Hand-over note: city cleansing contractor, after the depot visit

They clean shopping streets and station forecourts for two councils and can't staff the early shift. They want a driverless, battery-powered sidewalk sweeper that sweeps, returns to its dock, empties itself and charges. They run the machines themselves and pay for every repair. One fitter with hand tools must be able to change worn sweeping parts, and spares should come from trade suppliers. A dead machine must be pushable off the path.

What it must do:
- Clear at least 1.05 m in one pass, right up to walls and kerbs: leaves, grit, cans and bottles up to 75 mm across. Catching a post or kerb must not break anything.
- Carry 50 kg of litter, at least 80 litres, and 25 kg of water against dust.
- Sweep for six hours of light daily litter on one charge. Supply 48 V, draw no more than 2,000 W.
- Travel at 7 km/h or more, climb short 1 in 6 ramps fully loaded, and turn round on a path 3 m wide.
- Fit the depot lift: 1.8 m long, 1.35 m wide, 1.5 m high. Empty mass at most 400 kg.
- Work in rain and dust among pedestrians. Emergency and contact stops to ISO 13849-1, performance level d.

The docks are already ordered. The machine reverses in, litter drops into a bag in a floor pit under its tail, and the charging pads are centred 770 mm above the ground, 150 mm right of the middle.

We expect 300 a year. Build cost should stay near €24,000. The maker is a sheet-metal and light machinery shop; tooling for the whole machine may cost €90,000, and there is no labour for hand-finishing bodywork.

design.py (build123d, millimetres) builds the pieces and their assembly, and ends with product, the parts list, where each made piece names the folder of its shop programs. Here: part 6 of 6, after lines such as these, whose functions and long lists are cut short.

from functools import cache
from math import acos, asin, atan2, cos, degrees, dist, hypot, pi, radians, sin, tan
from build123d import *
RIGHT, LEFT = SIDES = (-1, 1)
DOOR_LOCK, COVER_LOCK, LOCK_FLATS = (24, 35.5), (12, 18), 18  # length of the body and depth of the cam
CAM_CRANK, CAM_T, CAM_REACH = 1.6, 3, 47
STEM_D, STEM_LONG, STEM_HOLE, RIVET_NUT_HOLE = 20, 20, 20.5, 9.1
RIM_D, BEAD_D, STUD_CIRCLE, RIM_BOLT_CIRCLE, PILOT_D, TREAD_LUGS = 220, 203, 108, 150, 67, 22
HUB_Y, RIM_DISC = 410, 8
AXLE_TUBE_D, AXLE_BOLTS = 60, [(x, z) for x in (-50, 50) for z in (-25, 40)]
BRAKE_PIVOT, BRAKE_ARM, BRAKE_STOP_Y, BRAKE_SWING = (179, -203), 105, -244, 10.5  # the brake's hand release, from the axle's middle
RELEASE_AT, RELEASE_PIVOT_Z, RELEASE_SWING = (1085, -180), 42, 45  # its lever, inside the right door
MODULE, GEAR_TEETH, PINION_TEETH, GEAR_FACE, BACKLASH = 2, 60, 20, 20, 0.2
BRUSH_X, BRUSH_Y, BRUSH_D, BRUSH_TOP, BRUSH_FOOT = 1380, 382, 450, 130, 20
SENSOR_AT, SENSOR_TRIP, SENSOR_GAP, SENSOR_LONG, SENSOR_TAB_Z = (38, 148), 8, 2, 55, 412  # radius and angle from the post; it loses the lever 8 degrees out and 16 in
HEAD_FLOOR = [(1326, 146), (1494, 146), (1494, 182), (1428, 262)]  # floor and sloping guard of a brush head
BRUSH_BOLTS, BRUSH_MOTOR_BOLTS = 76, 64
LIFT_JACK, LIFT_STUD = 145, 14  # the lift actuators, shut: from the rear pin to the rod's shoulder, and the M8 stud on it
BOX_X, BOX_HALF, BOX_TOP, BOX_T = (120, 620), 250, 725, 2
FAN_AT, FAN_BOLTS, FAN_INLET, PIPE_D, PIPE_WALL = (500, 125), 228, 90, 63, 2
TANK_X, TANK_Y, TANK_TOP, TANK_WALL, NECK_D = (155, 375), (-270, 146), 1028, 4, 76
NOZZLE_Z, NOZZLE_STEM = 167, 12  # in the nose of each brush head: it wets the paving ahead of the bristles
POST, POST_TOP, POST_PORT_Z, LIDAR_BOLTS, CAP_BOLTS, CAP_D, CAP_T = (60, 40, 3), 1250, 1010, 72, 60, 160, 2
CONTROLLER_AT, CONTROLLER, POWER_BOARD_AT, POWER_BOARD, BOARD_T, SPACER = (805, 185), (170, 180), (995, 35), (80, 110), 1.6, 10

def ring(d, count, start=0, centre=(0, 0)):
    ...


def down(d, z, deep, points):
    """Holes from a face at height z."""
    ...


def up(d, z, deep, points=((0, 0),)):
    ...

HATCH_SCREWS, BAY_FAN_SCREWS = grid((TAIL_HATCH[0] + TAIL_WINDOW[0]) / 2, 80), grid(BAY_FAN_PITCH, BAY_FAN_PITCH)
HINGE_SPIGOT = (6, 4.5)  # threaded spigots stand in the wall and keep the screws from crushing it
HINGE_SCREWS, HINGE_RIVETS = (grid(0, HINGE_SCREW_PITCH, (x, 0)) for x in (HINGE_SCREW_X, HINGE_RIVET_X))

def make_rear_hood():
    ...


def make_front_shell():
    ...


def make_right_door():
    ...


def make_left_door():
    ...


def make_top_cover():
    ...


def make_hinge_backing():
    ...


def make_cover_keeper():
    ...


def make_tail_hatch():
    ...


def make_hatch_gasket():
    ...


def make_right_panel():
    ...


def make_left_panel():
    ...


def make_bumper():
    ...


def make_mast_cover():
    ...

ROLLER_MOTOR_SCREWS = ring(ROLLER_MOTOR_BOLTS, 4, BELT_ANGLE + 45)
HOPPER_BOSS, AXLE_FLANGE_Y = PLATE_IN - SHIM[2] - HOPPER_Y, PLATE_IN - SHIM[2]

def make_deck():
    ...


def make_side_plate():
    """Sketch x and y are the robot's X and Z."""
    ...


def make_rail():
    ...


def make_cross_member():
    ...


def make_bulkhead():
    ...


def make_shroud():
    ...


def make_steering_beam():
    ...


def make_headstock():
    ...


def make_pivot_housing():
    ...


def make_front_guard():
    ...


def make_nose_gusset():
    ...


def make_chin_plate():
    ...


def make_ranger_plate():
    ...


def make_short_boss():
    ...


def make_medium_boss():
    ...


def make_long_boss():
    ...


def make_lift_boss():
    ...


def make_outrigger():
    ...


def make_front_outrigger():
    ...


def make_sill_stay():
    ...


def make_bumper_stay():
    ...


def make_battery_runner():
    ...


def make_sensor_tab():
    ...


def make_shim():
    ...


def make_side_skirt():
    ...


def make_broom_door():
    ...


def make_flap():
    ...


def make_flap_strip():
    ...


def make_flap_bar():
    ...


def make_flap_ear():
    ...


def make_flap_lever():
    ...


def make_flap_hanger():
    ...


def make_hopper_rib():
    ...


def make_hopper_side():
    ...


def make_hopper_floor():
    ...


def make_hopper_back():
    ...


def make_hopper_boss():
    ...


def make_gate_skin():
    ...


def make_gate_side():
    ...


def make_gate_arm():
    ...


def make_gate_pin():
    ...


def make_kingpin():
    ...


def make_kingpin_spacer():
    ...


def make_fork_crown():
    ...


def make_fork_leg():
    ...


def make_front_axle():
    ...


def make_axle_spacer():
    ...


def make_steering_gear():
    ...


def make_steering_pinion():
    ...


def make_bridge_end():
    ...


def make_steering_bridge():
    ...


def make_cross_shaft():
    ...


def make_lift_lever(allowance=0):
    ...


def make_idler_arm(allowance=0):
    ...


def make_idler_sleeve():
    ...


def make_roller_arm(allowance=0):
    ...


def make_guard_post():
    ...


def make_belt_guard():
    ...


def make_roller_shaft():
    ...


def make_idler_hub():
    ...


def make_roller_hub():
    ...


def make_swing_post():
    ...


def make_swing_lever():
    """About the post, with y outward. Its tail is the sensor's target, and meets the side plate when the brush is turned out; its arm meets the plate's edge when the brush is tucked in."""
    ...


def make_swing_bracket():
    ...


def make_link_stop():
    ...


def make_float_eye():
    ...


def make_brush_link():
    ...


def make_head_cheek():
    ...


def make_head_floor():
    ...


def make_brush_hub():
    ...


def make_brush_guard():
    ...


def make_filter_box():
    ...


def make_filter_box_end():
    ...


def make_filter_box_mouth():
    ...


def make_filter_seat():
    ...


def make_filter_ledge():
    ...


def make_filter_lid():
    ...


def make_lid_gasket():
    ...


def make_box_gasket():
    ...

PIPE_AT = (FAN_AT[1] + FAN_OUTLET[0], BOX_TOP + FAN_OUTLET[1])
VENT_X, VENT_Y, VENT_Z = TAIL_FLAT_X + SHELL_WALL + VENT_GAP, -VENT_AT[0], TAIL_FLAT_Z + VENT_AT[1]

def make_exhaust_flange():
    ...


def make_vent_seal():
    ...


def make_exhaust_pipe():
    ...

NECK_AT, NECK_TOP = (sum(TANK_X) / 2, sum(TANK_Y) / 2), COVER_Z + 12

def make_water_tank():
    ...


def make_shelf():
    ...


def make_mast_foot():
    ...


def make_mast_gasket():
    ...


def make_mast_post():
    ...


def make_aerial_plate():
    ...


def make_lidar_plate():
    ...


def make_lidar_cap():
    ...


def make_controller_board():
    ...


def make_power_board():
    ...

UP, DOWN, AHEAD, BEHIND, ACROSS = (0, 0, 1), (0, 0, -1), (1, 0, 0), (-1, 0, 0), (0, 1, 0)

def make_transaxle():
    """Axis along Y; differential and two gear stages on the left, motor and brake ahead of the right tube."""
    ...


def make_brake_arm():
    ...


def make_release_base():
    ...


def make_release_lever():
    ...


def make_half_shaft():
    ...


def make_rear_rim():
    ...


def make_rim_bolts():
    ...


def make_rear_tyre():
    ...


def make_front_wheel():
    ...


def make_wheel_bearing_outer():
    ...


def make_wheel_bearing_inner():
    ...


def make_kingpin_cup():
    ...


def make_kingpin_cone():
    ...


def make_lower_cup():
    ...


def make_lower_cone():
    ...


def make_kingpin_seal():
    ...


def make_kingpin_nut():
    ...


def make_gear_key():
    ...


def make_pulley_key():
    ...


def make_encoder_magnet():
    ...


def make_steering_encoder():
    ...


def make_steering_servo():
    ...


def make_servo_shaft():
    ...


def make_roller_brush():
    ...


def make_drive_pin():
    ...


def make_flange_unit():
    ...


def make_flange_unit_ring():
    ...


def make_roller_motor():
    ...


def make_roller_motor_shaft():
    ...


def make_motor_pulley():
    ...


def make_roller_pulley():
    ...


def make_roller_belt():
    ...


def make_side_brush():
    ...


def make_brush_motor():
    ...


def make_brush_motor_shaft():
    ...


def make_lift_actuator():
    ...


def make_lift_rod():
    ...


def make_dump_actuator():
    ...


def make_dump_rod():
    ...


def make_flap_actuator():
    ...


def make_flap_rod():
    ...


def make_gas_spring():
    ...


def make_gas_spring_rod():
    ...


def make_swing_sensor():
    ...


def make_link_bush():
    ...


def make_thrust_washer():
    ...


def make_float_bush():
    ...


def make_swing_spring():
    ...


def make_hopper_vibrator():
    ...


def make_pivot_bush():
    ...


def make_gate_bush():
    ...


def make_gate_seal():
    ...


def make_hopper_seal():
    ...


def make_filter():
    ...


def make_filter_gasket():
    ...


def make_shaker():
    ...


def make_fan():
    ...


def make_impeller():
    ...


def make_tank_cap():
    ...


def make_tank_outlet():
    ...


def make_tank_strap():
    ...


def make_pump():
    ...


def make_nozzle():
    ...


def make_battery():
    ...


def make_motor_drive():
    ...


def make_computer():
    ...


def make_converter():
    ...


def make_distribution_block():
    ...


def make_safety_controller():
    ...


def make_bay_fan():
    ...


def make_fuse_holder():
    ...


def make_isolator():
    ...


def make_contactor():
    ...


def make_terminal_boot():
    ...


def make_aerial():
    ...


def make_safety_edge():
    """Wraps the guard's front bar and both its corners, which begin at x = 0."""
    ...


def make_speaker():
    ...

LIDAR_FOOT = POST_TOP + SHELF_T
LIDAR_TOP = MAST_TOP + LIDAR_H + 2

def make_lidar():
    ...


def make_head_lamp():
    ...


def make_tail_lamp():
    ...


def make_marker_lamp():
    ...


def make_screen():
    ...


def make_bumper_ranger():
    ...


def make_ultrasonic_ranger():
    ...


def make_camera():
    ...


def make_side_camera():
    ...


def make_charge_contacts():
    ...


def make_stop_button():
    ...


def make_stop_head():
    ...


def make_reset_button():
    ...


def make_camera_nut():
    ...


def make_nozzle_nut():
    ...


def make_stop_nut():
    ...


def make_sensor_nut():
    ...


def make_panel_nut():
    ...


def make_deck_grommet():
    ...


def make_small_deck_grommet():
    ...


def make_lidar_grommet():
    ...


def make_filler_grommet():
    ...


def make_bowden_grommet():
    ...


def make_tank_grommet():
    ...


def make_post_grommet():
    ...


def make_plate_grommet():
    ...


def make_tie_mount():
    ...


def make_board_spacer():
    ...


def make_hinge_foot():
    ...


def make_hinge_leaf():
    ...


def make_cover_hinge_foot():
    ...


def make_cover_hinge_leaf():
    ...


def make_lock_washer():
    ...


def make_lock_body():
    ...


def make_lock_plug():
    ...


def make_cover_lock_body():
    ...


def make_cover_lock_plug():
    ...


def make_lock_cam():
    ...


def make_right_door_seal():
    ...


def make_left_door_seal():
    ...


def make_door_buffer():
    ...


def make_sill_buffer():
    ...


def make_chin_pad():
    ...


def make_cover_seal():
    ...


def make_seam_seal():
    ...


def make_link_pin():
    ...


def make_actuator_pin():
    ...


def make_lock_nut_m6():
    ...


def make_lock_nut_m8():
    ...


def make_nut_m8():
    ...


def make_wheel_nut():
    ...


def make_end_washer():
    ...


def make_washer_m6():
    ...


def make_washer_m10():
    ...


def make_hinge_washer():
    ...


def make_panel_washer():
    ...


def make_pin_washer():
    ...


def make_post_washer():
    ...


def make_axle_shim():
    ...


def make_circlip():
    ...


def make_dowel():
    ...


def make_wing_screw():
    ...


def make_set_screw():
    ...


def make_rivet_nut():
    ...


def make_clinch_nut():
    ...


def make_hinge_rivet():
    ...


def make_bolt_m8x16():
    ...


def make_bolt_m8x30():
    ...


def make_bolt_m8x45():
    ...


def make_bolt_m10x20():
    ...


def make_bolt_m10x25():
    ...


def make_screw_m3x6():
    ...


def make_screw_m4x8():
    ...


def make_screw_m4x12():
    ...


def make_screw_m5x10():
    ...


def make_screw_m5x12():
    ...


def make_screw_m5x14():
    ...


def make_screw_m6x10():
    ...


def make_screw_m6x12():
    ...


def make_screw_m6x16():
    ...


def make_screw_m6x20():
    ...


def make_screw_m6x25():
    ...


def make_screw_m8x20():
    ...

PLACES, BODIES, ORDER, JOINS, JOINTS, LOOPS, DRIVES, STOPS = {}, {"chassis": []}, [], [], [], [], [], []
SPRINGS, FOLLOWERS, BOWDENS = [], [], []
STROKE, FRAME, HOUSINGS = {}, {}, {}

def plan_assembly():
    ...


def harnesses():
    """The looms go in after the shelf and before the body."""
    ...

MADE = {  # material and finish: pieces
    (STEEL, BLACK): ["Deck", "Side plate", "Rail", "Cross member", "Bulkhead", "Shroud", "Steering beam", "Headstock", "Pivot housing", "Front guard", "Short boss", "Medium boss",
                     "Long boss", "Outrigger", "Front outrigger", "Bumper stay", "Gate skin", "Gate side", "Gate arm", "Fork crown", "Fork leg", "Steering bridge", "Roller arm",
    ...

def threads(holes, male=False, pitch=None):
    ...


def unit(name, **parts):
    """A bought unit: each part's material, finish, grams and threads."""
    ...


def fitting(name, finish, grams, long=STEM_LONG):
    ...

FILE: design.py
def parts_list():
    centre = [(0, 0)]
    pieces = {name: {"folder": name.lower().replace(" ", "_"), "material": material, "finish": finish} for (material, finish), names in MADE.items() for name in names}
    pin_thread = threads(down(8, -2.8, 10.2, centre), True)
    foot, leaf = ("stainless steel", "#3c4424 paint", 110, threads(up(4, -HINGE_SPIGOT[1], HINGE_SPIGOT[1] + 2.5, HINGE_SCREWS))), ("stainless steel", "#3c4424 paint", 55)
    barrel = lambda lock, grams: ("zinc", "black paint", grams, threads(down(STEM_D, 0, lock[0], centre), True))
    plug = lambda lock, grams: ("zinc", "chrome", grams, threads(up(6, 0.2 - lock[1] - CAM_T, 12)))
    for bought in (
        unit("electric transaxle 48 V 800 W: brushless motor with encoder, 26:1 gearbox, differential, 12 N m spring brake with hand release and its switch",
             Transaxle=("aluminium and steel", "dark grey paint", 21000, threads([((x, s * AXLE_FLANGE_Y, z), (0, -s, 0), 10, 12) for s in SIDES for x, z in AXLE_BOLTS])),
             Half_shaft=("steel", "zinc steel", 2600, threads(up(12, HUB_Y, 23, ring(STUD_CIRCLE, 5)), True)), Brake_arm=("steel", "zinc steel", 100)),
        unit("wheel 15 x 4.5-8, foam-filled lug tyre on a split rim, 300 kg", Rear_rim=("steel", "#15171a paint", 2700), Rear_tyre=("rubber", "#2a2b2e rubber", 5800), Rim_bolts=("steel", "zinc steel", 120)),
        unit("solid rubber wheel 260 x 80 on an aluminium centre, seats for two 6204 bearings, 300 kg", Front_wheel=("aluminium", "#2a2b2e rubber", 4200)),
        unit("taper roller bearing 30206, 30 x 62 x 17.25", Kingpin_cup=("bearing steel 100Cr6", "ground steel", 76), Kingpin_cone=("bearing steel 100Cr6", "ground steel", 154)),
        unit("taper roller bearing 32008 X, 40 x 68 x 19", Lower_cup=("bearing steel 100Cr6", "ground steel", 90), Lower_cone=("bearing steel 100Cr6", "ground steel", 185)),
        unit("NBR double-lip grease seal 50/68/8", Kingpin_seal=("rubber", "black rubber", 25)),
        unit("self-locking slotted shaft nut M20x1.5", Kingpin_nut=("steel", "zinc steel", 40, threads(up(20, 0, 8)))),
        unit("parallel key DIN 6885 A 8 x 7 x 18", Gear_key=("steel", "steel", 7)),
        unit("parallel key DIN 6885 A 6 x 6 x 28", Pulley_key=("steel", "steel", 8)),
        unit("absolute magnetic angle encoder 3.3 V, IP67", Steering_encoder=("aluminium", "aluminium", 70)),
        unit("servo motor 48 V 200 W with CAN drive and 35:1 planetary gearbox", Steering_servo=("aluminium and steel", "black paint", 2300), Servo_shaft=("steel", "steel", 110)),
        unit("roller brush 280 x 600, polypropylene tufts on a slotted core", Roller_brush=("PP", "#3a3a3e plastic", 3600)),
        unit("sealed two-bolt flange bearing, 20 bore, with set screw", Flange_unit=("cast iron", "green paint", 388), Flange_unit_ring=("bearing steel 100Cr6", "bright steel", 72, threads([((15, 0, 29), BEHIND, 6, 5)]))),
        unit("brushless motor 48 V 800 W with Hall sensors and 3:1 planetary gearbox, 1000 rpm, IP65",
             Roller_motor=("aluminium and steel", "black paint", 5600, threads(down(6, 0, 16, ROLLER_MOTOR_SCREWS))), Roller_motor_shaft=("steel", "steel", 280)),
        unit("timing pulley HTD 5M, 24 teeth, 25 mm belt, bore 19, keyway", Motor_pulley=("steel", "blackened steel", 210, threads([((0, 16.5, -20.5), (0, -1, 0), 6, 7)]))),
        unit("timing pulley HTD 5M, 48 teeth, 25 mm belt, bore 20, keyway", Roller_pulley=("aluminium", "aluminium", 310, threads([((0, 17, 20.5), (0, -1, 0), 6, 7)]))),
        unit("timing belt round-tooth 5 mm, 25 wide, endless, 750 long, 150 teeth", Roller_belt=("rubber", "black rubber", 64)),
        unit("side brush 450, nylon tufts in a disc", Side_brush=("PA6", "#232327 plastic", 1100)),
        unit("brushless gear motor 48 V 90 W with CAN drive, 27:1, 110 rpm, IP65", Brush_motor=("aluminium and steel", "#3d4046 paint", 1900, threads(up(6, 0, 14, ring(BRUSH_MOTOR_BOLTS, 4, 45)))),
             Brush_motor_shaft=("steel", "steel", 230, threads(up(8, BRUSH_TOP - HEAD_FLOOR[0][1] - 25.5, 20)))),
        unit("electric linear actuator 24 V, 1500 N, 7 mm/s, stroke 50, M8 rod end, end switches and position feedback, IP65",
             Lift_actuator=("aluminium and zinc", "#2a2b2e paint", 700), Lift_rod=("stainless steel", "chrome", 200, threads(up(8, LIFT_JACK, LIFT_STUD), True))),
        unit("electric linear actuator 24 V, 1500 N, 11 mm/s, stroke 150, end switches and position feedback, IP65", Dump_actuator=("aluminium and zinc", "#33353a paint", 1050), Dump_rod=("stainless steel", "chrome", 350)),
        unit("electric linear actuator 24 V, 150 N, 30 mm/s, stroke 50, end switches and position feedback, IP65", Flap_actuator=("aluminium and zinc", "#2a2b2e paint", 620), Flap_rod=("stainless steel", "chrome", 200)),
        unit("gas spring 8/18, 500 N, stroke 50, 175 long, stainless, with an eye and a long fork", Gas_spring=("stainless steel", "black paint", 110), Gas_spring_rod=("stainless steel", "chrome", 85)),
        unit("fail-safe inductive sensor M12x1, 24 V, two OSSD outputs, IP67", Swing_sensor=("stainless steel", "stainless steel", 30, threads(up(12, 0, SENSOR_LONG), True, 1))),
        unit("thin sensor nut M12x1, hexagon 17, 3 thick, brass", Sensor_nut=("brass", "nickel", 3.5, threads(up(12, 0, 3), pitch=1))),
        unit("sprung hand lever for a Bowden cable, 19 of pull, returns when let go, no detent", Release_base=("steel", "zinc steel", 200), Release_lever=("steel", "red paint", 130)),
        unit("flanged composite bush 10 x 12 x 9, flange 18", Link_bush=("steel", "steel", 3.4)),
        unit("acetal thrust washer 10.2 x 18 x 2.4", Thrust_washer=("acetal (POM)", "dark grey plastic", 0.6)),
        unit("hardened washer 8.4 x 16 x 1.6, 300 HV", Pin_washer=("hardened steel", "zinc steel", 1.8)),
        unit("flanged plain bush 10 x 12, flange 18, plastic, cut to 19.6 long", Float_bush=("PA6", "dark grey plastic", 1)),
        unit("extension spring 2.5 x 20, 45 coils, 145 long inside its loops, 1.4 N/mm, 30 N initial tension, stainless", Swing_spring=("stainless steel", "stainless steel", 100)),
        unit("shim ring DIN 988 25 x 35 x 1", Post_washer=("steel", "steel", 3.7)),
        unit("shaft circlip DIN 471 25 x 1.2, groove 23.9 x 1.3", Circlip=("spring steel", "blackened steel", 1.9)),
        unit("shim washer 10.5 x 28 x 1, stainless", Axle_shim=("stainless steel", "stainless steel", 4.2)),
        unit("wing screw M6 x 20, DIN 316, zinc steel", Wing_screw=("steel", "zinc steel", 16, threads(down(6, 0, 20, centre), True))),
        unit("conical rubber buffer 20 x 22 with an M8 stud", Sill_buffer=("rubber", "black rubber", 16, threads(down(8, 0, 12, centre), True))),
        unit("push-in rubber buffer 50 x 12 x 8", Door_buffer=("rubber EPDM", "black rubber", 6)),
        unit("EPDM washer 6.5 x 24 x 5", Chin_pad=("rubber EPDM", "black rubber", 2.4)),
        unit("self-adhesive safety edge 22 x 14, 420 long, 2 NC contacts 24 V 1 A, IP65, with its lead", Safety_edge=("rubber EPDM", "black rubber", 130)),
        unit("vibration motor 24 V 20 W, foot mounted, IP65", Hopper_vibrator=("aluminium and steel", "dark grey paint", 600)),
        unit("combined satellite and mobile aerial, two coax leads with SMA plugs, M20x1.5 stem", Aerial=("ASA", "black plastic", 110, threads(down(STEM_D, 0, STEM_LONG, centre), True))),
        unit("rubber terminal boot for an M8 stud", Terminal_boot=("rubber EPDM", "#b3261e rubber", 6)),
        unit("flat-fan misting nozzle, angled 45 degrees, for 6 mm hose, anti-drip valve 0.5 bar, M10x1 stem", Nozzle=("brass", "nickel", 28, threads(down(10, 0, NOZZLE_STEM, centre), True, 1))),
        unit("bulkhead nut M10x1, hexagon 14, 3 thick, stainless", Nozzle_nut=("stainless steel", "stainless steel", 2.2, threads(up(10, 0, 3), pitch=1))),
        unit("slotted spring pin ISO 8752 8 x 90, heavy duty", Drive_pin=("spring steel", "blackened steel", 21)),
        unit("diametral encoder magnet 6 x 3 in a brass carrier", Encoder_magnet=("brass", "brass", 6)),
        unit("flanged composite bush 25 x 28 x 16.5, flange 35, PTFE-lined steel", Pivot_bush=("steel", "steel", 20)),
        unit("flanged plain bush 16 x 18, flange 24, plastic, cut to 7 long", Gate_bush=("PA6", "dark grey plastic", 0.9)),
        unit("EPDM anti-pinch edge seal with a sensing bulb, 8k2 end resistor and lead, joined to a frame 445 x 600", Gate_seal=("rubber EPDM", "black rubber", 230)),
        unit("EPDM edge seal with bulb, joined to a frame 810 x 600", Hopper_seal=("rubber EPDM", "black rubber", 240)),
        unit("EPDM hollow bulb seal 14 x 35, self-adhesive", Cover_seal=("rubber EPDM", "black rubber", 70)),
        unit("EPDM edge seal with bulb, joined to a frame 665 x 375, right", Right_door_seal=("rubber EPDM", "black rubber", 90)),
        unit("EPDM edge seal with bulb, joined to a frame 665 x 375, left", Left_door_seal=("rubber EPDM", "black rubber", 90)),
        unit("self-adhesive EPDM sponge seam seal, T section, web 4.5 thick", Seam_seal=("foam", "black rubber", 380)),
        unit("pleated polyester panel filter 470 x 320 x 54 with a hollow EPDM gasket 10 x 8 on its rim and a handle, 3 m2",
             Filter=("polyester", "#e8e4d4 plastic", 1600), Filter_gasket=("rubber EPDM", "black rubber", 40)),
        unit("brushless blower motor 48 V 180 W, 6000 rpm, with CAN drive, impeller and volute", Fan=("aluminium and steel", "dark grey paint", 2600), Impeller=("aluminium", "aluminium", 380)),
        unit("vented rubber tank cap 50 with a snap bead", Tank_cap=("rubber EPDM", "#1f4f9a rubber", 50)),
        unit("rubber top-hat grommet 21 x 15 for a 4 mm wall", Tank_grommet=("rubber EPDM", "black rubber", 3)),
        unit("rubber top-hat grommet 8 x 5 for 4 mm plate", Bowden_grommet=("rubber EPDM", "black rubber", 0.5)),
        unit("rubber grommet 95 x 89 for a 5 mm wall", Lidar_grommet=("rubber EPDM", "black rubber", 15)),
        unit("rubber membrane grommet 120 x 75 for a 5 mm wall", Filler_grommet=("rubber EPDM", "black rubber", 85)),
        unit("barbed tank outlet 16 with an elbow for 6 mm hose and a pick-up tube with strainer, 298 long", Tank_outlet=("PP", "black plastic", 25)),
        unit("polyester webbing strap 24 x 900 with end plates and cam buckle", Tank_strap=("polyester", "black plastic", 60)),
        unit("self-priming diaphragm water pump 24 V 20 W, two outlets for 6 mm hose", Pump=("PP and steel", "black plastic", 600)),
        unit("LiFePO4 battery 48 V 100 Ah with BMS protection, 80 A pack fuse, thermistor and a fused charge port that is dead off the dock, in a steel case with handles", Battery=("steel", "#274a78 paint", 38000)),
        unit("brushless motor drive 48 V 60 A peak, CAN, enable and forward-enable inputs, brake output", Motor_drive=("aluminium", "aluminium", 650)),
        unit("fanless navigation computer 24 V 40 W with inertial unit, satellite receiver, PoE switch and mobile router", Computer=("aluminium", "dark grey paint", 1300)),
        unit("DC-DC converter 48 V to 24 V, 300 W, fused", Converter=("aluminium", "aluminium", 450)),
        unit("two-pole distribution block 125 A, fused ways", Distribution_block=("PA6", "grey plastic", 260)),
        unit("bolt-down slow fuse 58 V 60 A in its holder", Fuse_holder=("PA6", "black plastic", 110)),
        unit("battery isolator switch 48 V 150 A with a fused 15 A tap", Isolator=("PA6", "red plastic", 190)),
        unit("DC contactor 100 A with precharge and mirror contact, coil 24 V 4 W", Contactor=("PA6", "black plastic", 330)),
        unit("programmable safety controller 24 V 3 W, PL d: two pulsed test outputs, 12 inputs, three safe outputs, monitored reset", Safety_controller=("PA6", "yellow plastic", 320)),
        unit("filter fan 24 V 6 W, 80 m3/h, with louvre, mat and finger guard, IP54", Bay_fan=("ABS", "#17181a plastic", 380, threads(up(4, 0, 7, BAY_FAN_SCREWS)))),
        unit("solid-state blind-spot lidar 95 x 70 x 43, 120 x 90 degrees, PoE 10 W, IP67", Bumper_ranger=("aluminium", "#111214 paint", 330)),
        unit("waterproof speaker 8 ohm 5 W", Speaker=("ABS", "black plastic", 200)),
        unit("16-line lidar, PoE 10 W, IP67", Lidar=("aluminium", "#17181a paint", 720, threads(up(5, 0, 11, ring(LIDAR_BOLTS, 2, 90)) + down(4, LIDAR_TOP - LIDAR_FOOT, 9, ring(CAP_BOLTS, 3))))),
        unit("surround-view camera with light bar, gasket and M10x1 stem, IP67", Side_camera=("PC", "black plastic", 25, threads(down(10, 0, 11, centre), True, 1))),
        unit("thin panel nut M10x1, hexagon 14, 3 thick, brass", Camera_nut=("brass", "nickel", 2.3, threads(up(10, 0, 3), pitch=1))),
        unit("emergency stop button 22 mm, low 40 mm head, twist release, 2 NC", Stop_button=("PA6", "yellow plastic", 42, threads(down(22, 0, 44, centre), True)), Stop_head=("PA6", "red plastic", 14)),
        unit("thin panel nut M22x1.5, hexagon 27, 3 thick, brass", Stop_nut=("brass", "nickel", 6, threads(up(22, 0, 3)))),
        unit("thin panel nut M20x1.5, hexagon 24, 3 thick, brass", Panel_nut=("brass", "nickel", 5.3, threads(up(20, 0, 3)))),
        unit("split rubber grommet 44 x 16 for 4 mm plate", Deck_grommet=("rubber", "black rubber", 16)),
        unit("split rubber grommet 44 x 12 for 4 mm plate", Small_deck_grommet=("rubber", "black rubber", 17)),
        unit("rubber grommet 40 x 34 for 5 mm plate", Plate_grommet=("rubber", "black rubber", 5)),
        unit("rubber grommet 25 x 19 for 3 mm plate", Post_grommet=("rubber", "black rubber", 3)),
        unit("hexagon standoff M3 x 10, male and female", Board_spacer=("brass", "nickel", 2, threads(down(3, 0, 6, centre), True) + threads(down(3, SPACER, 7, centre)))),
        unit("cranked stainless torque hinge 76, 3 N m of friction, opens 180 degrees", Hinge_foot=foot, Hinge_leaf=leaf),
        unit("cranked stainless torque hinge 76, 3 N m of friction, with a stop at 100 degrees", Cover_hinge_foot=foot, Cover_hinge_leaf=leaf),
        unit("quarter-turn lock M20 with flats and a sprung detent, grip 35.5", Lock_body=barrel(DOOR_LOCK, 50), Lock_plug=plug(DOOR_LOCK, 40)),
        unit("quarter-turn lock M20 with flats and a sprung detent, grip 18", Cover_lock_body=barrel(COVER_LOCK, 34), Cover_lock_plug=plug(COVER_LOCK, 22)),
        unit("EPDM sealing washer 20 x 36 x 1.5", Lock_washer=("rubber EPDM", "black rubber", 1.3)),
        unit("cranked cam 47 with lead-in ramps, for a quarter-turn lock, square 8", Lock_cam=("steel", "zinc steel", 18)),
        unit("bonded cable tie mount 20 x 20", Tie_mount=("PA6", "black plastic", 1.2)),
        unit("shoulder screw 10 x 12, M8, ISO 7379, 12.9, zinc flake", Link_pin=("alloy steel 12.9", "zinc flake steel", 21, pin_thread)),
        unit("shoulder screw 10 x 20, M8, ISO 7379, 12.9, zinc flake", Actuator_pin=("alloy steel 12.9", "zinc flake steel", 27, pin_thread)),
        unit("large washer 4.3 x 12 x 1, stainless", Hinge_washer=("stainless steel", "stainless steel", 0.8)),
        unit("shaft end washer 8.4 x 30 x 3, zinc steel", End_washer=("steel", "zinc steel", 15)),
        unit("blind rivet nut M6, flush head, sheet 3-5.5, steel", Rivet_nut=("zinc steel", "zinc steel", 4, threads(down(6, -6.5, 7.5, centre)))),
    ):
        pieces.update(bought)
    pieces.update({
        "Head lamp": fitting("head lamp with turn signal, LED, 24 V 8 W, IP67", "#d8f6ff plastic", 70),
        "Tail lamp": fitting("tail lamp with turn signal, LED, 24 V 3 W, IP67", "#f6d6c0 plastic", 40),
        "Marker lamp": fitting("amber LED marker lamp 24 V 0.5 W, IP67", "#ffae2a plastic", 15),
        "Screen": fitting("dot matrix screen, LED, 24 V 8 W, serial, IP65", "#111214 plastic", 300),
        "Reset button": fitting("piezo reset key 24 V, no moving parts, IP68", "#1f4f9a plastic", 20),
        "Ultrasonic ranger": fitting("ultrasonic ranger 24 V, RS-485, IP67", "#17181a plastic", 20),
        "Camera": fitting("wide-angle camera, power over coax, IP67", "#17181a plastic", 25),
        "Charge contacts": fitting("docking contact block 60 V 25 A, two plated copper pads", "#33302c plastic", 140),
        "Shaker": fitting("filter shaker, vibration motor 24 V 20 W", "dark grey paint", 450),
    })
    standard = {"Wheel bearing outer": "BEARING 6204-2RS", "Wheel bearing inner": "BEARING 6204-2RS", "Lock nut M6": "ISO7040 M6", "Lock nut M8": "ISO7040 M8", "Dowel": "ISO2338 6x12",
                "Nut M8": "ISO4032 M8", "Wheel nut": "ISO4032 M12", "Panel washer": "ISO7089 M8", "Set screw": "ISO4026 M6x6", "Clinch nut": "CLINCH M5",
                "Hinge rivet": "RIVET 4x8", **{f"Washer M{d}": f"ISO7089 M{d}" for d in (6, 10)}}
    standard.update({name: name.replace("Screw", "ISO7380").replace("Bolt", "ISO4017") for name in PLACES if name.startswith(("Screw M", "Bolt M"))})
    pieces.update({name: {"bought": size} for name, size in standard.items()})
    for name in ("Roller belt", "Circlip"):
        pieces[name]["flexible"] = True
    for name in ("Screw M6x16", "Screw M8x20"):
        pieces[name]["finish"] = "zinc steel"
    return pieces


def copies(name, piece):
    return [place * piece for place in PLACES[name]]


if __name__ == "__main__":
    plan_assembly()
    wiring = harnesses()
    assembly = Compound(children=[
        *copies("Deck", make_deck()),  # Deck
        *copies("Side plate", make_side_plate()),  # Side plate
        *copies("Cross member", make_cross_member()),  # Cross member
        *copies("Bulkhead", make_bulkhead()),  # Bulkhead
        *copies("Shroud", make_shroud()),  # Shroud
        *copies("Headstock", make_headstock()),  # Headstock
        *copies("Steering beam", make_steering_beam()),  # Steering beam
        *copies("Front guard", make_front_guard()),  # Front guard
        *copies("Lift boss", make_lift_boss()),  # Lift boss
        *copies("Pivot housing", make_pivot_housing()),  # Pivot housing
        *copies("Medium boss", make_medium_boss()),  # Medium boss
        *copies("Outrigger", make_outrigger()),  # Outrigger
        *copies("Front outrigger", make_front_outrigger()),  # Front outrigger
        *copies("Bumper stay", make_bumper_stay()),  # Bumper stay
        *copies("Rail", make_rail()),  # Rail
        *copies("Rivet nut", make_rivet_nut()),  # Rivet nut
        *copies("Deck grommet", make_deck_grommet()),  # Deck grommet
        *copies("Plate grommet", make_plate_grommet()),  # Plate grommet
        *copies("Nozzle", make_nozzle()),  # Nozzle
        *copies("Panel nut", make_panel_nut()),  # Panel nut
        *copies("Hopper floor", make_hopper_floor()),  # Hopper floor
        *copies("Hopper side", make_hopper_side()),  # Hopper side
        *copies("Hopper rib", make_hopper_rib()),  # Hopper rib
        *copies("Hopper back", make_hopper_back()),  # Hopper back
        *copies("Hopper boss", make_hopper_boss()),  # Hopper boss
        *copies("Hopper seal", make_hopper_seal()),  # Hopper seal
        *copies("Gate seal", make_gate_seal()),  # Gate seal
        *copies("Bolt M8x16", make_bolt_m8x16()),  # Bolt M8x16
        *copies("Filter", make_filter()),  # Filter
        *copies("Filter gasket", make_filter_gasket()),  # Filter gasket
        *copies("Screw M6x20", make_screw_m6x20()),  # Screw M6x20
        *copies("Gate skin", make_gate_skin()),  # Gate skin
        *copies("Gate side", make_gate_side()),  # Gate side
        *copies("Gate arm", make_gate_arm()),  # Gate arm
        *copies("Long boss", make_long_boss()),  # Long boss
        *copies("Gate bush", make_gate_bush()),  # Gate bush
        *copies("Screw M6x16", make_screw_m6x16()),  # Screw M6x16
        *copies("Lock nut M6", make_lock_nut_m6()),  # Lock nut M6
        *copies("Gate pin", make_gate_pin()),  # Gate pin
        *copies("Screw M5x10", make_screw_m5x10()),  # Screw M5x10
        *copies("Dump actuator", make_dump_actuator()),  # Dump actuator
        *copies("Dump rod", make_dump_rod()),  # Dump rod
        *copies("Actuator pin", make_actuator_pin()),  # Actuator pin
        *copies("Flap", make_flap()),  # Flap
        *copies("Flap strip", make_flap_strip()),  # Flap strip
        *copies("Pivot bush", make_pivot_bush()),  # Pivot bush
        *copies("Cross shaft", make_cross_shaft()),  # Cross shaft
        *copies("Roller shaft", make_roller_shaft()),  # Roller shaft
        *copies("Roller hub", make_roller_hub()),  # Roller hub
        *copies("Drive pin", make_drive_pin()),  # Drive pin
        *copies("Roller brush", make_roller_brush()),  # Roller brush
        *copies("Side skirt", make_side_skirt()),  # Side skirt
        *copies("Broom door", make_broom_door()),  # Broom door
        *copies("Screw M5x12", make_screw_m5x12()),  # Screw M5x12
        *copies("Roller arm", make_roller_arm()),  # Roller arm
        *copies("Guard post", make_guard_post()),  # Guard post
        *copies("Flange unit", make_flange_unit()),  # Flange unit
        *copies("Flange unit ring", make_flange_unit_ring()),  # Flange unit ring
        *copies("Washer M10", make_washer_m10()),  # Washer M10
        *copies("Bolt M10x25", make_bolt_m10x25()),  # Bolt M10x25
        *copies("Roller motor", make_roller_motor()),  # Roller motor
        *copies("Roller motor shaft", make_roller_motor_shaft()),  # Roller motor shaft
        *copies("Washer M6", make_washer_m6()),  # Washer M6
        *copies("End washer", make_end_washer()),  # End washer
        *copies("Set screw", make_set_screw()),  # Set screw
        *copies("Short boss", make_short_boss()),  # Short boss
        *copies("Pulley key", make_pulley_key()),  # Pulley key
        *copies("Motor pulley", make_motor_pulley()),  # Motor pulley
        *copies("Roller pulley", make_roller_pulley()),  # Roller pulley
        *copies("Roller belt", make_roller_belt()),  # Roller belt
        *copies("Belt guard", make_belt_guard()),  # Belt guard
        *copies("Panel washer", make_panel_washer()),  # Panel washer
        *copies("Screw M8x20", make_screw_m8x20()),  # Screw M8x20
        *copies("Lift actuator", make_lift_actuator()),  # Lift actuator
        *copies("Lift rod", make_lift_rod()),  # Lift rod
        *copies("Transaxle", make_transaxle()),  # Transaxle
        *copies("Half shaft", make_half_shaft()),  # Half shaft
        *copies("Rear rim", make_rear_rim()),  # Rear rim
        *copies("Rear tyre", make_rear_tyre()),  # Rear tyre
        *copies("Rim bolts", make_rim_bolts()),  # Rim bolts
        *copies("Wheel nut", make_wheel_nut()),  # Wheel nut
        *copies("Kingpin cup", make_kingpin_cup()),  # Kingpin cup
        *copies("Kingpin cone", make_kingpin_cone()),  # Kingpin cone
        *copies("Kingpin seal", make_kingpin_seal()),  # Kingpin seal
        *copies("Fork crown", make_fork_crown()),  # Fork crown
        *copies("Kingpin", make_kingpin()),  # Kingpin
        *copies("Fork leg", make_fork_leg()),  # Fork leg
        *copies("Front axle", make_front_axle()),  # Front axle
        *copies("Wheel bearing outer", make_wheel_bearing_outer()),  # Wheel bearing outer
        *copies("Wheel bearing inner", make_wheel_bearing_inner()),  # Wheel bearing inner
        *copies("Axle spacer", make_axle_spacer()),  # Axle spacer
        *copies("Front wheel", make_front_wheel()),  # Front wheel
        *copies("Gear key", make_gear_key()),  # Gear key
        *copies("Steering gear", make_steering_gear()),  # Steering gear
        *copies("Kingpin nut", make_kingpin_nut()),  # Kingpin nut
        *copies("Encoder magnet", make_encoder_magnet()),  # Encoder magnet
        *copies("Steering bridge", make_steering_bridge()),  # Steering bridge
        *copies("Bridge end", make_bridge_end()),  # Bridge end
        *copies("Steering servo", make_steering_servo()),  # Steering servo
        *copies("Servo shaft", make_servo_shaft()),  # Servo shaft
        *copies("Screw M5x14", make_screw_m5x14()),  # Screw M5x14
        *copies("Steering pinion", make_steering_pinion()),  # Steering pinion
        *copies("Steering encoder", make_steering_encoder()),  # Steering encoder
        *copies("Screw M4x8", make_screw_m4x8()),  # Screw M4x8
        *copies("Head floor", make_head_floor()),  # Head floor
        *copies("Head cheek", make_head_cheek()),  # Head cheek
        *copies("Brush link", make_brush_link()),  # Brush link
        *copies("Link bush", make_link_bush()),  # Link bush
        *copies("Thrust washer", make_thrust_washer()),  # Thrust washer
        *copies("Link pin", make_link_pin()),  # Link pin
        *copies("Nut M8", make_nut_m8()),  # Nut M8
        *copies("Brush motor", make_brush_motor()),  # Brush motor
        *copies("Brush motor shaft", make_brush_motor_shaft()),  # Brush motor shaft
        *copies("Brush hub", make_brush_hub()),  # Brush hub
        *copies("Brush guard", make_brush_guard()),  # Brush guard

        *copies("Side brush", make_side_brush()),  # Side brush
        *copies("Bolt M8x30", make_bolt_m8x30()),  # Bolt M8x30
        *copies("Box gasket", make_box_gasket()),  # Box gasket
        *copies("Filter box", make_filter_box()),  # Filter box
        *copies("Filter box end", make_filter_box_end()),  # Filter box end
        *copies("Clinch nut", make_clinch_nut()),  # Clinch nut
        *copies("Shaker", make_shaker()),  # Shaker
        *copies("Fan", make_fan()),  # Fan
        *copies("Impeller", make_impeller()),  # Impeller
        *copies("Water tank", make_water_tank()),  # Water tank
        *copies("Tank strap", make_tank_strap()),  # Tank strap
        *copies("Tank cap", make_tank_cap()),  # Tank cap
        *copies("Tank grommet", make_tank_grommet()),  # Tank grommet
        *copies("Tank outlet", make_tank_outlet()),  # Tank outlet
        *copies("Exhaust pipe", make_exhaust_pipe()),  # Exhaust pipe
        *copies("Pump", make_pump()),  # Pump
        *copies("Battery", make_battery()),  # Battery
        *copies("Speaker", make_speaker()),  # Speaker
        *copies("Shelf", make_shelf()),  # Shelf
        *copies("Mast foot", make_mast_foot()),  # Mast foot
        *copies("Mast post", make_mast_post()),  # Mast post
        *copies("Lidar plate", make_lidar_plate()),  # Lidar plate
        *copies("Post grommet", make_post_grommet()),  # Post grommet
        *copies("Lidar", make_lidar()),  # Lidar
        *copies("Screw M6x12", make_screw_m6x12()),  # Screw M6x12
        *copies("Motor drive", make_motor_drive()),  # Motor drive
        *copies("Computer", make_computer()),  # Computer
        *copies("Converter", make_converter()),  # Converter
        *copies("Distribution block", make_distribution_block()),  # Distribution block
        *copies("Fuse holder", make_fuse_holder()),  # Fuse holder
        *copies("Isolator", make_isolator()),  # Isolator
        *copies("Contactor", make_contactor()),  # Contactor
        *copies("Board spacer", make_board_spacer()),  # Board spacer
        *copies("Controller board", make_controller_board()),  # Controller board
        *copies("Power board", make_power_board()),  # Power board
        *copies("Screw M3x6", make_screw_m3x6()),  # Screw M3x6
        *copies("Front shell", make_front_shell()),  # Front shell
        *copies("Camera", make_camera()),  # Camera
        *copies("Screen", make_screen()),  # Screen
        *copies("Mast gasket", make_mast_gasket()),  # Mast gasket
        *copies("Mast cover", make_mast_cover()),  # Mast cover
        *copies("Lidar grommet", make_lidar_grommet()),  # Lidar grommet
        *copies("Screw M6x25", make_screw_m6x25()),  # Screw M6x25
        *copies("Ultrasonic ranger", make_ultrasonic_ranger()),  # Ultrasonic ranger
        *copies("Head lamp", make_head_lamp()),  # Head lamp
        *copies("Side camera", make_side_camera()),  # Side camera
        *copies("Camera nut", make_camera_nut()),  # Camera nut
        *copies("Right door", make_right_door()),  # Right door
        *copies("Hinge foot", make_hinge_foot()),  # Hinge foot
        *copies("Hinge leaf", make_hinge_leaf()),  # Hinge leaf
        *copies("Hinge rivet", make_hinge_rivet()),  # Hinge rivet
        *copies("Lock washer", make_lock_washer()),  # Lock washer
        *copies("Lock body", make_lock_body()),  # Lock body
        *copies("Lock plug", make_lock_plug()),  # Lock plug
        *copies("Lock cam", make_lock_cam()),  # Lock cam
        *copies("Screw M6x10", make_screw_m6x10()),  # Screw M6x10
        *copies("Hinge washer", make_hinge_washer()),  # Hinge washer
        *copies("Left door", make_left_door()),  # Left door
        *copies("Lidar cap", make_lidar_cap()),  # Lidar cap
        *copies("Seam seal", make_seam_seal()),  # Seam seal
        *copies("Rear hood", make_rear_hood()),  # Rear hood
        *copies("Charge contacts", make_charge_contacts()),  # Charge contacts
        *copies("Stop button", make_stop_button()),  # Stop button
        *copies("Stop head", make_stop_head()),  # Stop head
        *copies("Stop nut", make_stop_nut()),  # Stop nut
        *copies("Tail lamp", make_tail_lamp()),  # Tail lamp
        *copies("Top cover", make_top_cover()),  # Top cover
        *copies("Cover seal", make_cover_seal()),  # Cover seal
        *copies("Bumper", make_bumper()),  # Bumper
        *copies("Bumper ranger", make_bumper_ranger()),  # Bumper ranger
        *copies("Right panel", make_right_panel()),  # Right panel
        *copies("Marker lamp", make_marker_lamp()),  # Marker lamp
        *copies("Left panel", make_left_panel()),  # Left panel
        *copies("Nose gusset", make_nose_gusset()),  # Nose gusset
        *copies("Chin plate", make_chin_plate()),  # Chin plate
        *copies("Filter ledge", make_filter_ledge()),  # Filter ledge
        *copies("Battery runner", make_battery_runner()),  # Battery runner
        *copies("Sill stay", make_sill_stay()),  # Sill stay
        *copies("Sill buffer", make_sill_buffer()),  # Sill buffer
        *copies("Safety edge", make_safety_edge()),  # Safety edge
        *copies("Bolt M8x45", make_bolt_m8x45()),  # Bolt M8x45
        *copies("Lock nut M8", make_lock_nut_m8()),  # Lock nut M8
        *copies("Hopper vibrator", make_hopper_vibrator()),  # Hopper vibrator
        *copies("Shim", make_shim()),  # Shim
        *copies("Wing screw", make_wing_screw()),  # Wing screw
        *copies("Idler hub", make_idler_hub()),  # Idler hub
        *copies("Idler sleeve", make_idler_sleeve()),  # Idler sleeve
        *copies("Lift lever", make_lift_lever()),  # Lift lever
        *copies("Idler arm", make_idler_arm()),  # Idler arm
        *copies("Float eye", make_float_eye()),  # Float eye
        *copies("Float bush", make_float_bush()),  # Float bush
        *copies("Bolt M10x20", make_bolt_m10x20()),  # Bolt M10x20
        *copies("Lower cup", make_lower_cup()),  # Lower cup
        *copies("Lower cone", make_lower_cone()),  # Lower cone
        *copies("Axle shim", make_axle_shim()),  # Axle shim
        *copies("Kingpin spacer", make_kingpin_spacer()),  # Kingpin spacer
        *copies("Dowel", make_dowel()),  # Dowel
        *copies("Nozzle nut", make_nozzle_nut()),  # Nozzle nut
        *copies("Pin washer", make_pin_washer()),  # Pin washer
        *copies("Swing lever", make_swing_lever()),  # Swing lever
        *copies("Swing post", make_swing_post()),  # Swing post
        *copies("Swing bracket", make_swing_bracket()),  # Swing bracket
        *copies("Link stop", make_link_stop()),  # Link stop
        *copies("Post washer", make_post_washer()),  # Post washer
        *copies("Circlip", make_circlip()),  # Circlip
        *copies("Swing spring", make_swing_spring()),  # Swing spring
        *copies("Exhaust flange", make_exhaust_flange()),  # Exhaust flange
        *copies("Vent seal", make_vent_seal()),  # Vent seal
        *copies("Aerial plate", make_aerial_plate()),  # Aerial plate
        *copies("Aerial", make_aerial()),  # Aerial
        *copies("Terminal boot", make_terminal_boot()),  # Terminal boot
        *copies("Small deck grommet", make_small_deck_grommet()),  # Small deck grommet
        *copies("Right door seal", make_right_door_seal()),  # Right door seal
        *copies("Left door seal", make_left_door_seal()),  # Left door seal
        *copies("Door buffer", make_door_buffer()),  # Door buffer
        *copies("Chin pad", make_chin_pad()),  # Chin pad
        *copies("Ranger plate", make_ranger_plate()),  # Ranger plate
        *copies("Flap hanger", make_flap_hanger()),  # Flap hanger
        *copies("Sensor tab", make_sensor_tab()),  # Sensor tab
        *copies("Flap bar", make_flap_bar()),  # Flap bar
        *copies("Flap lever", make_flap_lever()),  # Flap lever
        *copies("Flap ear", make_flap_ear()),  # Flap ear
        *copies("Flap actuator", make_flap_actuator()),  # Flap actuator
        *copies("Flap rod", make_flap_rod()),  # Flap rod
        *copies("Brake arm", make_brake_arm()),  # Brake arm
        *copies("Release base", make_release_base()),  # Release base
        *copies("Release lever", make_release_lever()),  # Release lever
        *copies("Swing sensor", make_swing_sensor()),  # Swing sensor
        *copies("Sensor nut", make_sensor_nut()),  # Sensor nut
        *copies("Gas spring", make_gas_spring()),  # Gas spring
        *copies("Gas spring rod", make_gas_spring_rod()),  # Gas spring rod
        *copies("Filter seat", make_filter_seat()),  # Filter seat
        *copies("Filter box mouth", make_filter_box_mouth()),  # Filter box mouth
        *copies("Safety controller", make_safety_controller()),  # Safety controller
        *copies("Screw M4x12", make_screw_m4x12()),  # Screw M4x12
        *copies("Hinge backing", make_hinge_backing()),  # Hinge backing
        *copies("Reset button", make_reset_button()),  # Reset button
        *copies("Bay fan", make_bay_fan()),  # Bay fan
        *copies("Cover keeper", make_cover_keeper()),  # Cover keeper
        *copies("Cover hinge foot", make_cover_hinge_foot()),  # Cover hinge foot
        *copies("Cover hinge leaf", make_cover_hinge_leaf()),  # Cover hinge leaf
        *copies("Cover lock body", make_cover_lock_body()),  # Cover lock body
        *copies("Cover lock plug", make_cover_lock_plug()),  # Cover lock plug
        *copies("Filler grommet", make_filler_grommet()),  # Filler grommet
        *copies("Filter lid", make_filter_lid()),  # Filter lid
        *copies("Lid gasket", make_lid_gasket()),  # Lid gasket
        *copies("Tail hatch", make_tail_hatch()),  # Tail hatch
        *copies("Hatch gasket", make_hatch_gasket()),  # Hatch gasket
        *copies("Bowden grommet", make_bowden_grommet()),  # Bowden grommet
        *copies("Tie mount", make_tie_mount()),  # Tie mount
    ])
    brooms = ("roller", "right brush", "left brush")
    lifts, hanging = [broom + " lift" for broom in brooms], {broom + " float": 0 for broom in brooms}
    product = {
        "name": "Autonomous sidewalk sweeper",
        "yearly": 300,
        "pieces": parts_list(),
        "bodies": BODIES,
        "joins": JOINS,
        "joints": JOINTS,
        "loops": LOOPS,
        "stops": STOPS,
        "springs": SPRINGS,
        "followers": FOLLOWERS,
        "cables": BOWDENS,
        "couples": [{"follows": "steering pinion", "drive": "steering", "ratio": -GEAR_TEETH / PINION_TEETH, "between": ["Steering pinion-1", "Steering gear-1"]},
                    {"follows": "roller motor", "drive": "roller", "between": ["Motor pulley-1", "Roller pulley-1"], "belt": "Roller belt-1"},
                    {"follows": "brake arm", "drive": "brake release", "ratio": BRAKE_SWING / RELEASE_SWING, "cable": True}],
        "drives": DRIVES,
        "rolls": {"along": AHEAD, "wheels": [["right wheel", "Rear tyre-1"], ["left wheel", "Rear tyre-2"], ["front wheel", "Front wheel-1"]]},
        "carries": [{"on": ["Gate skin-1", "Hopper floor-1"], "newtons": 490}, {"on": ["Water tank-1"], "newtons": 245}],
        "tools": [{"on": "Gate skin-1", "at": [170, 0, 100], "payload_kg": 50}, {"on": "Water tank-1", "at": [*NECK_AT, (BOX_TOP + TANK_TOP) / 2], "payload_kg": 25}],  # litter and water
        "harnesses": wiring,
        "order": ORDER,
        "show": [
            {"move": {"roll": 450, "roller": 720, "right brush": 360, "left brush": 360, "fan": 720, "flap lift": STROKE["flap lift"]}, "seconds": 1.5, "steady": True},
            {"move": {"steering": 50, "flap lift": 0, **{name: STROKE[name] for name in lifts}, **hanging}, "seconds": 0.7},
            {"move": {"steering": -50}, "seconds": 0.6},
            {"move": {"steering": 0, "roll": 0}, "seconds": 0.8},
            {"move": {"right dump": STROKE["right dump"]}, "seconds": 0.8},
            {"move": {"right dump": 0, **{name: 0 for name in lifts}, **hanging}, "seconds": 0.8}],
        "spec": {"size": [1630, 1200, 1340], "grams": 320000, "volts": 48, "watts": 2000, "run_hours": 6,
                 "flows": [{"of": "air", "bar": 0.015, "in": [*FAN_AT, BOX_TOP - 10], "out": [VENT_X + 10, *PIPE_AT], "bore": 20}]},
    }
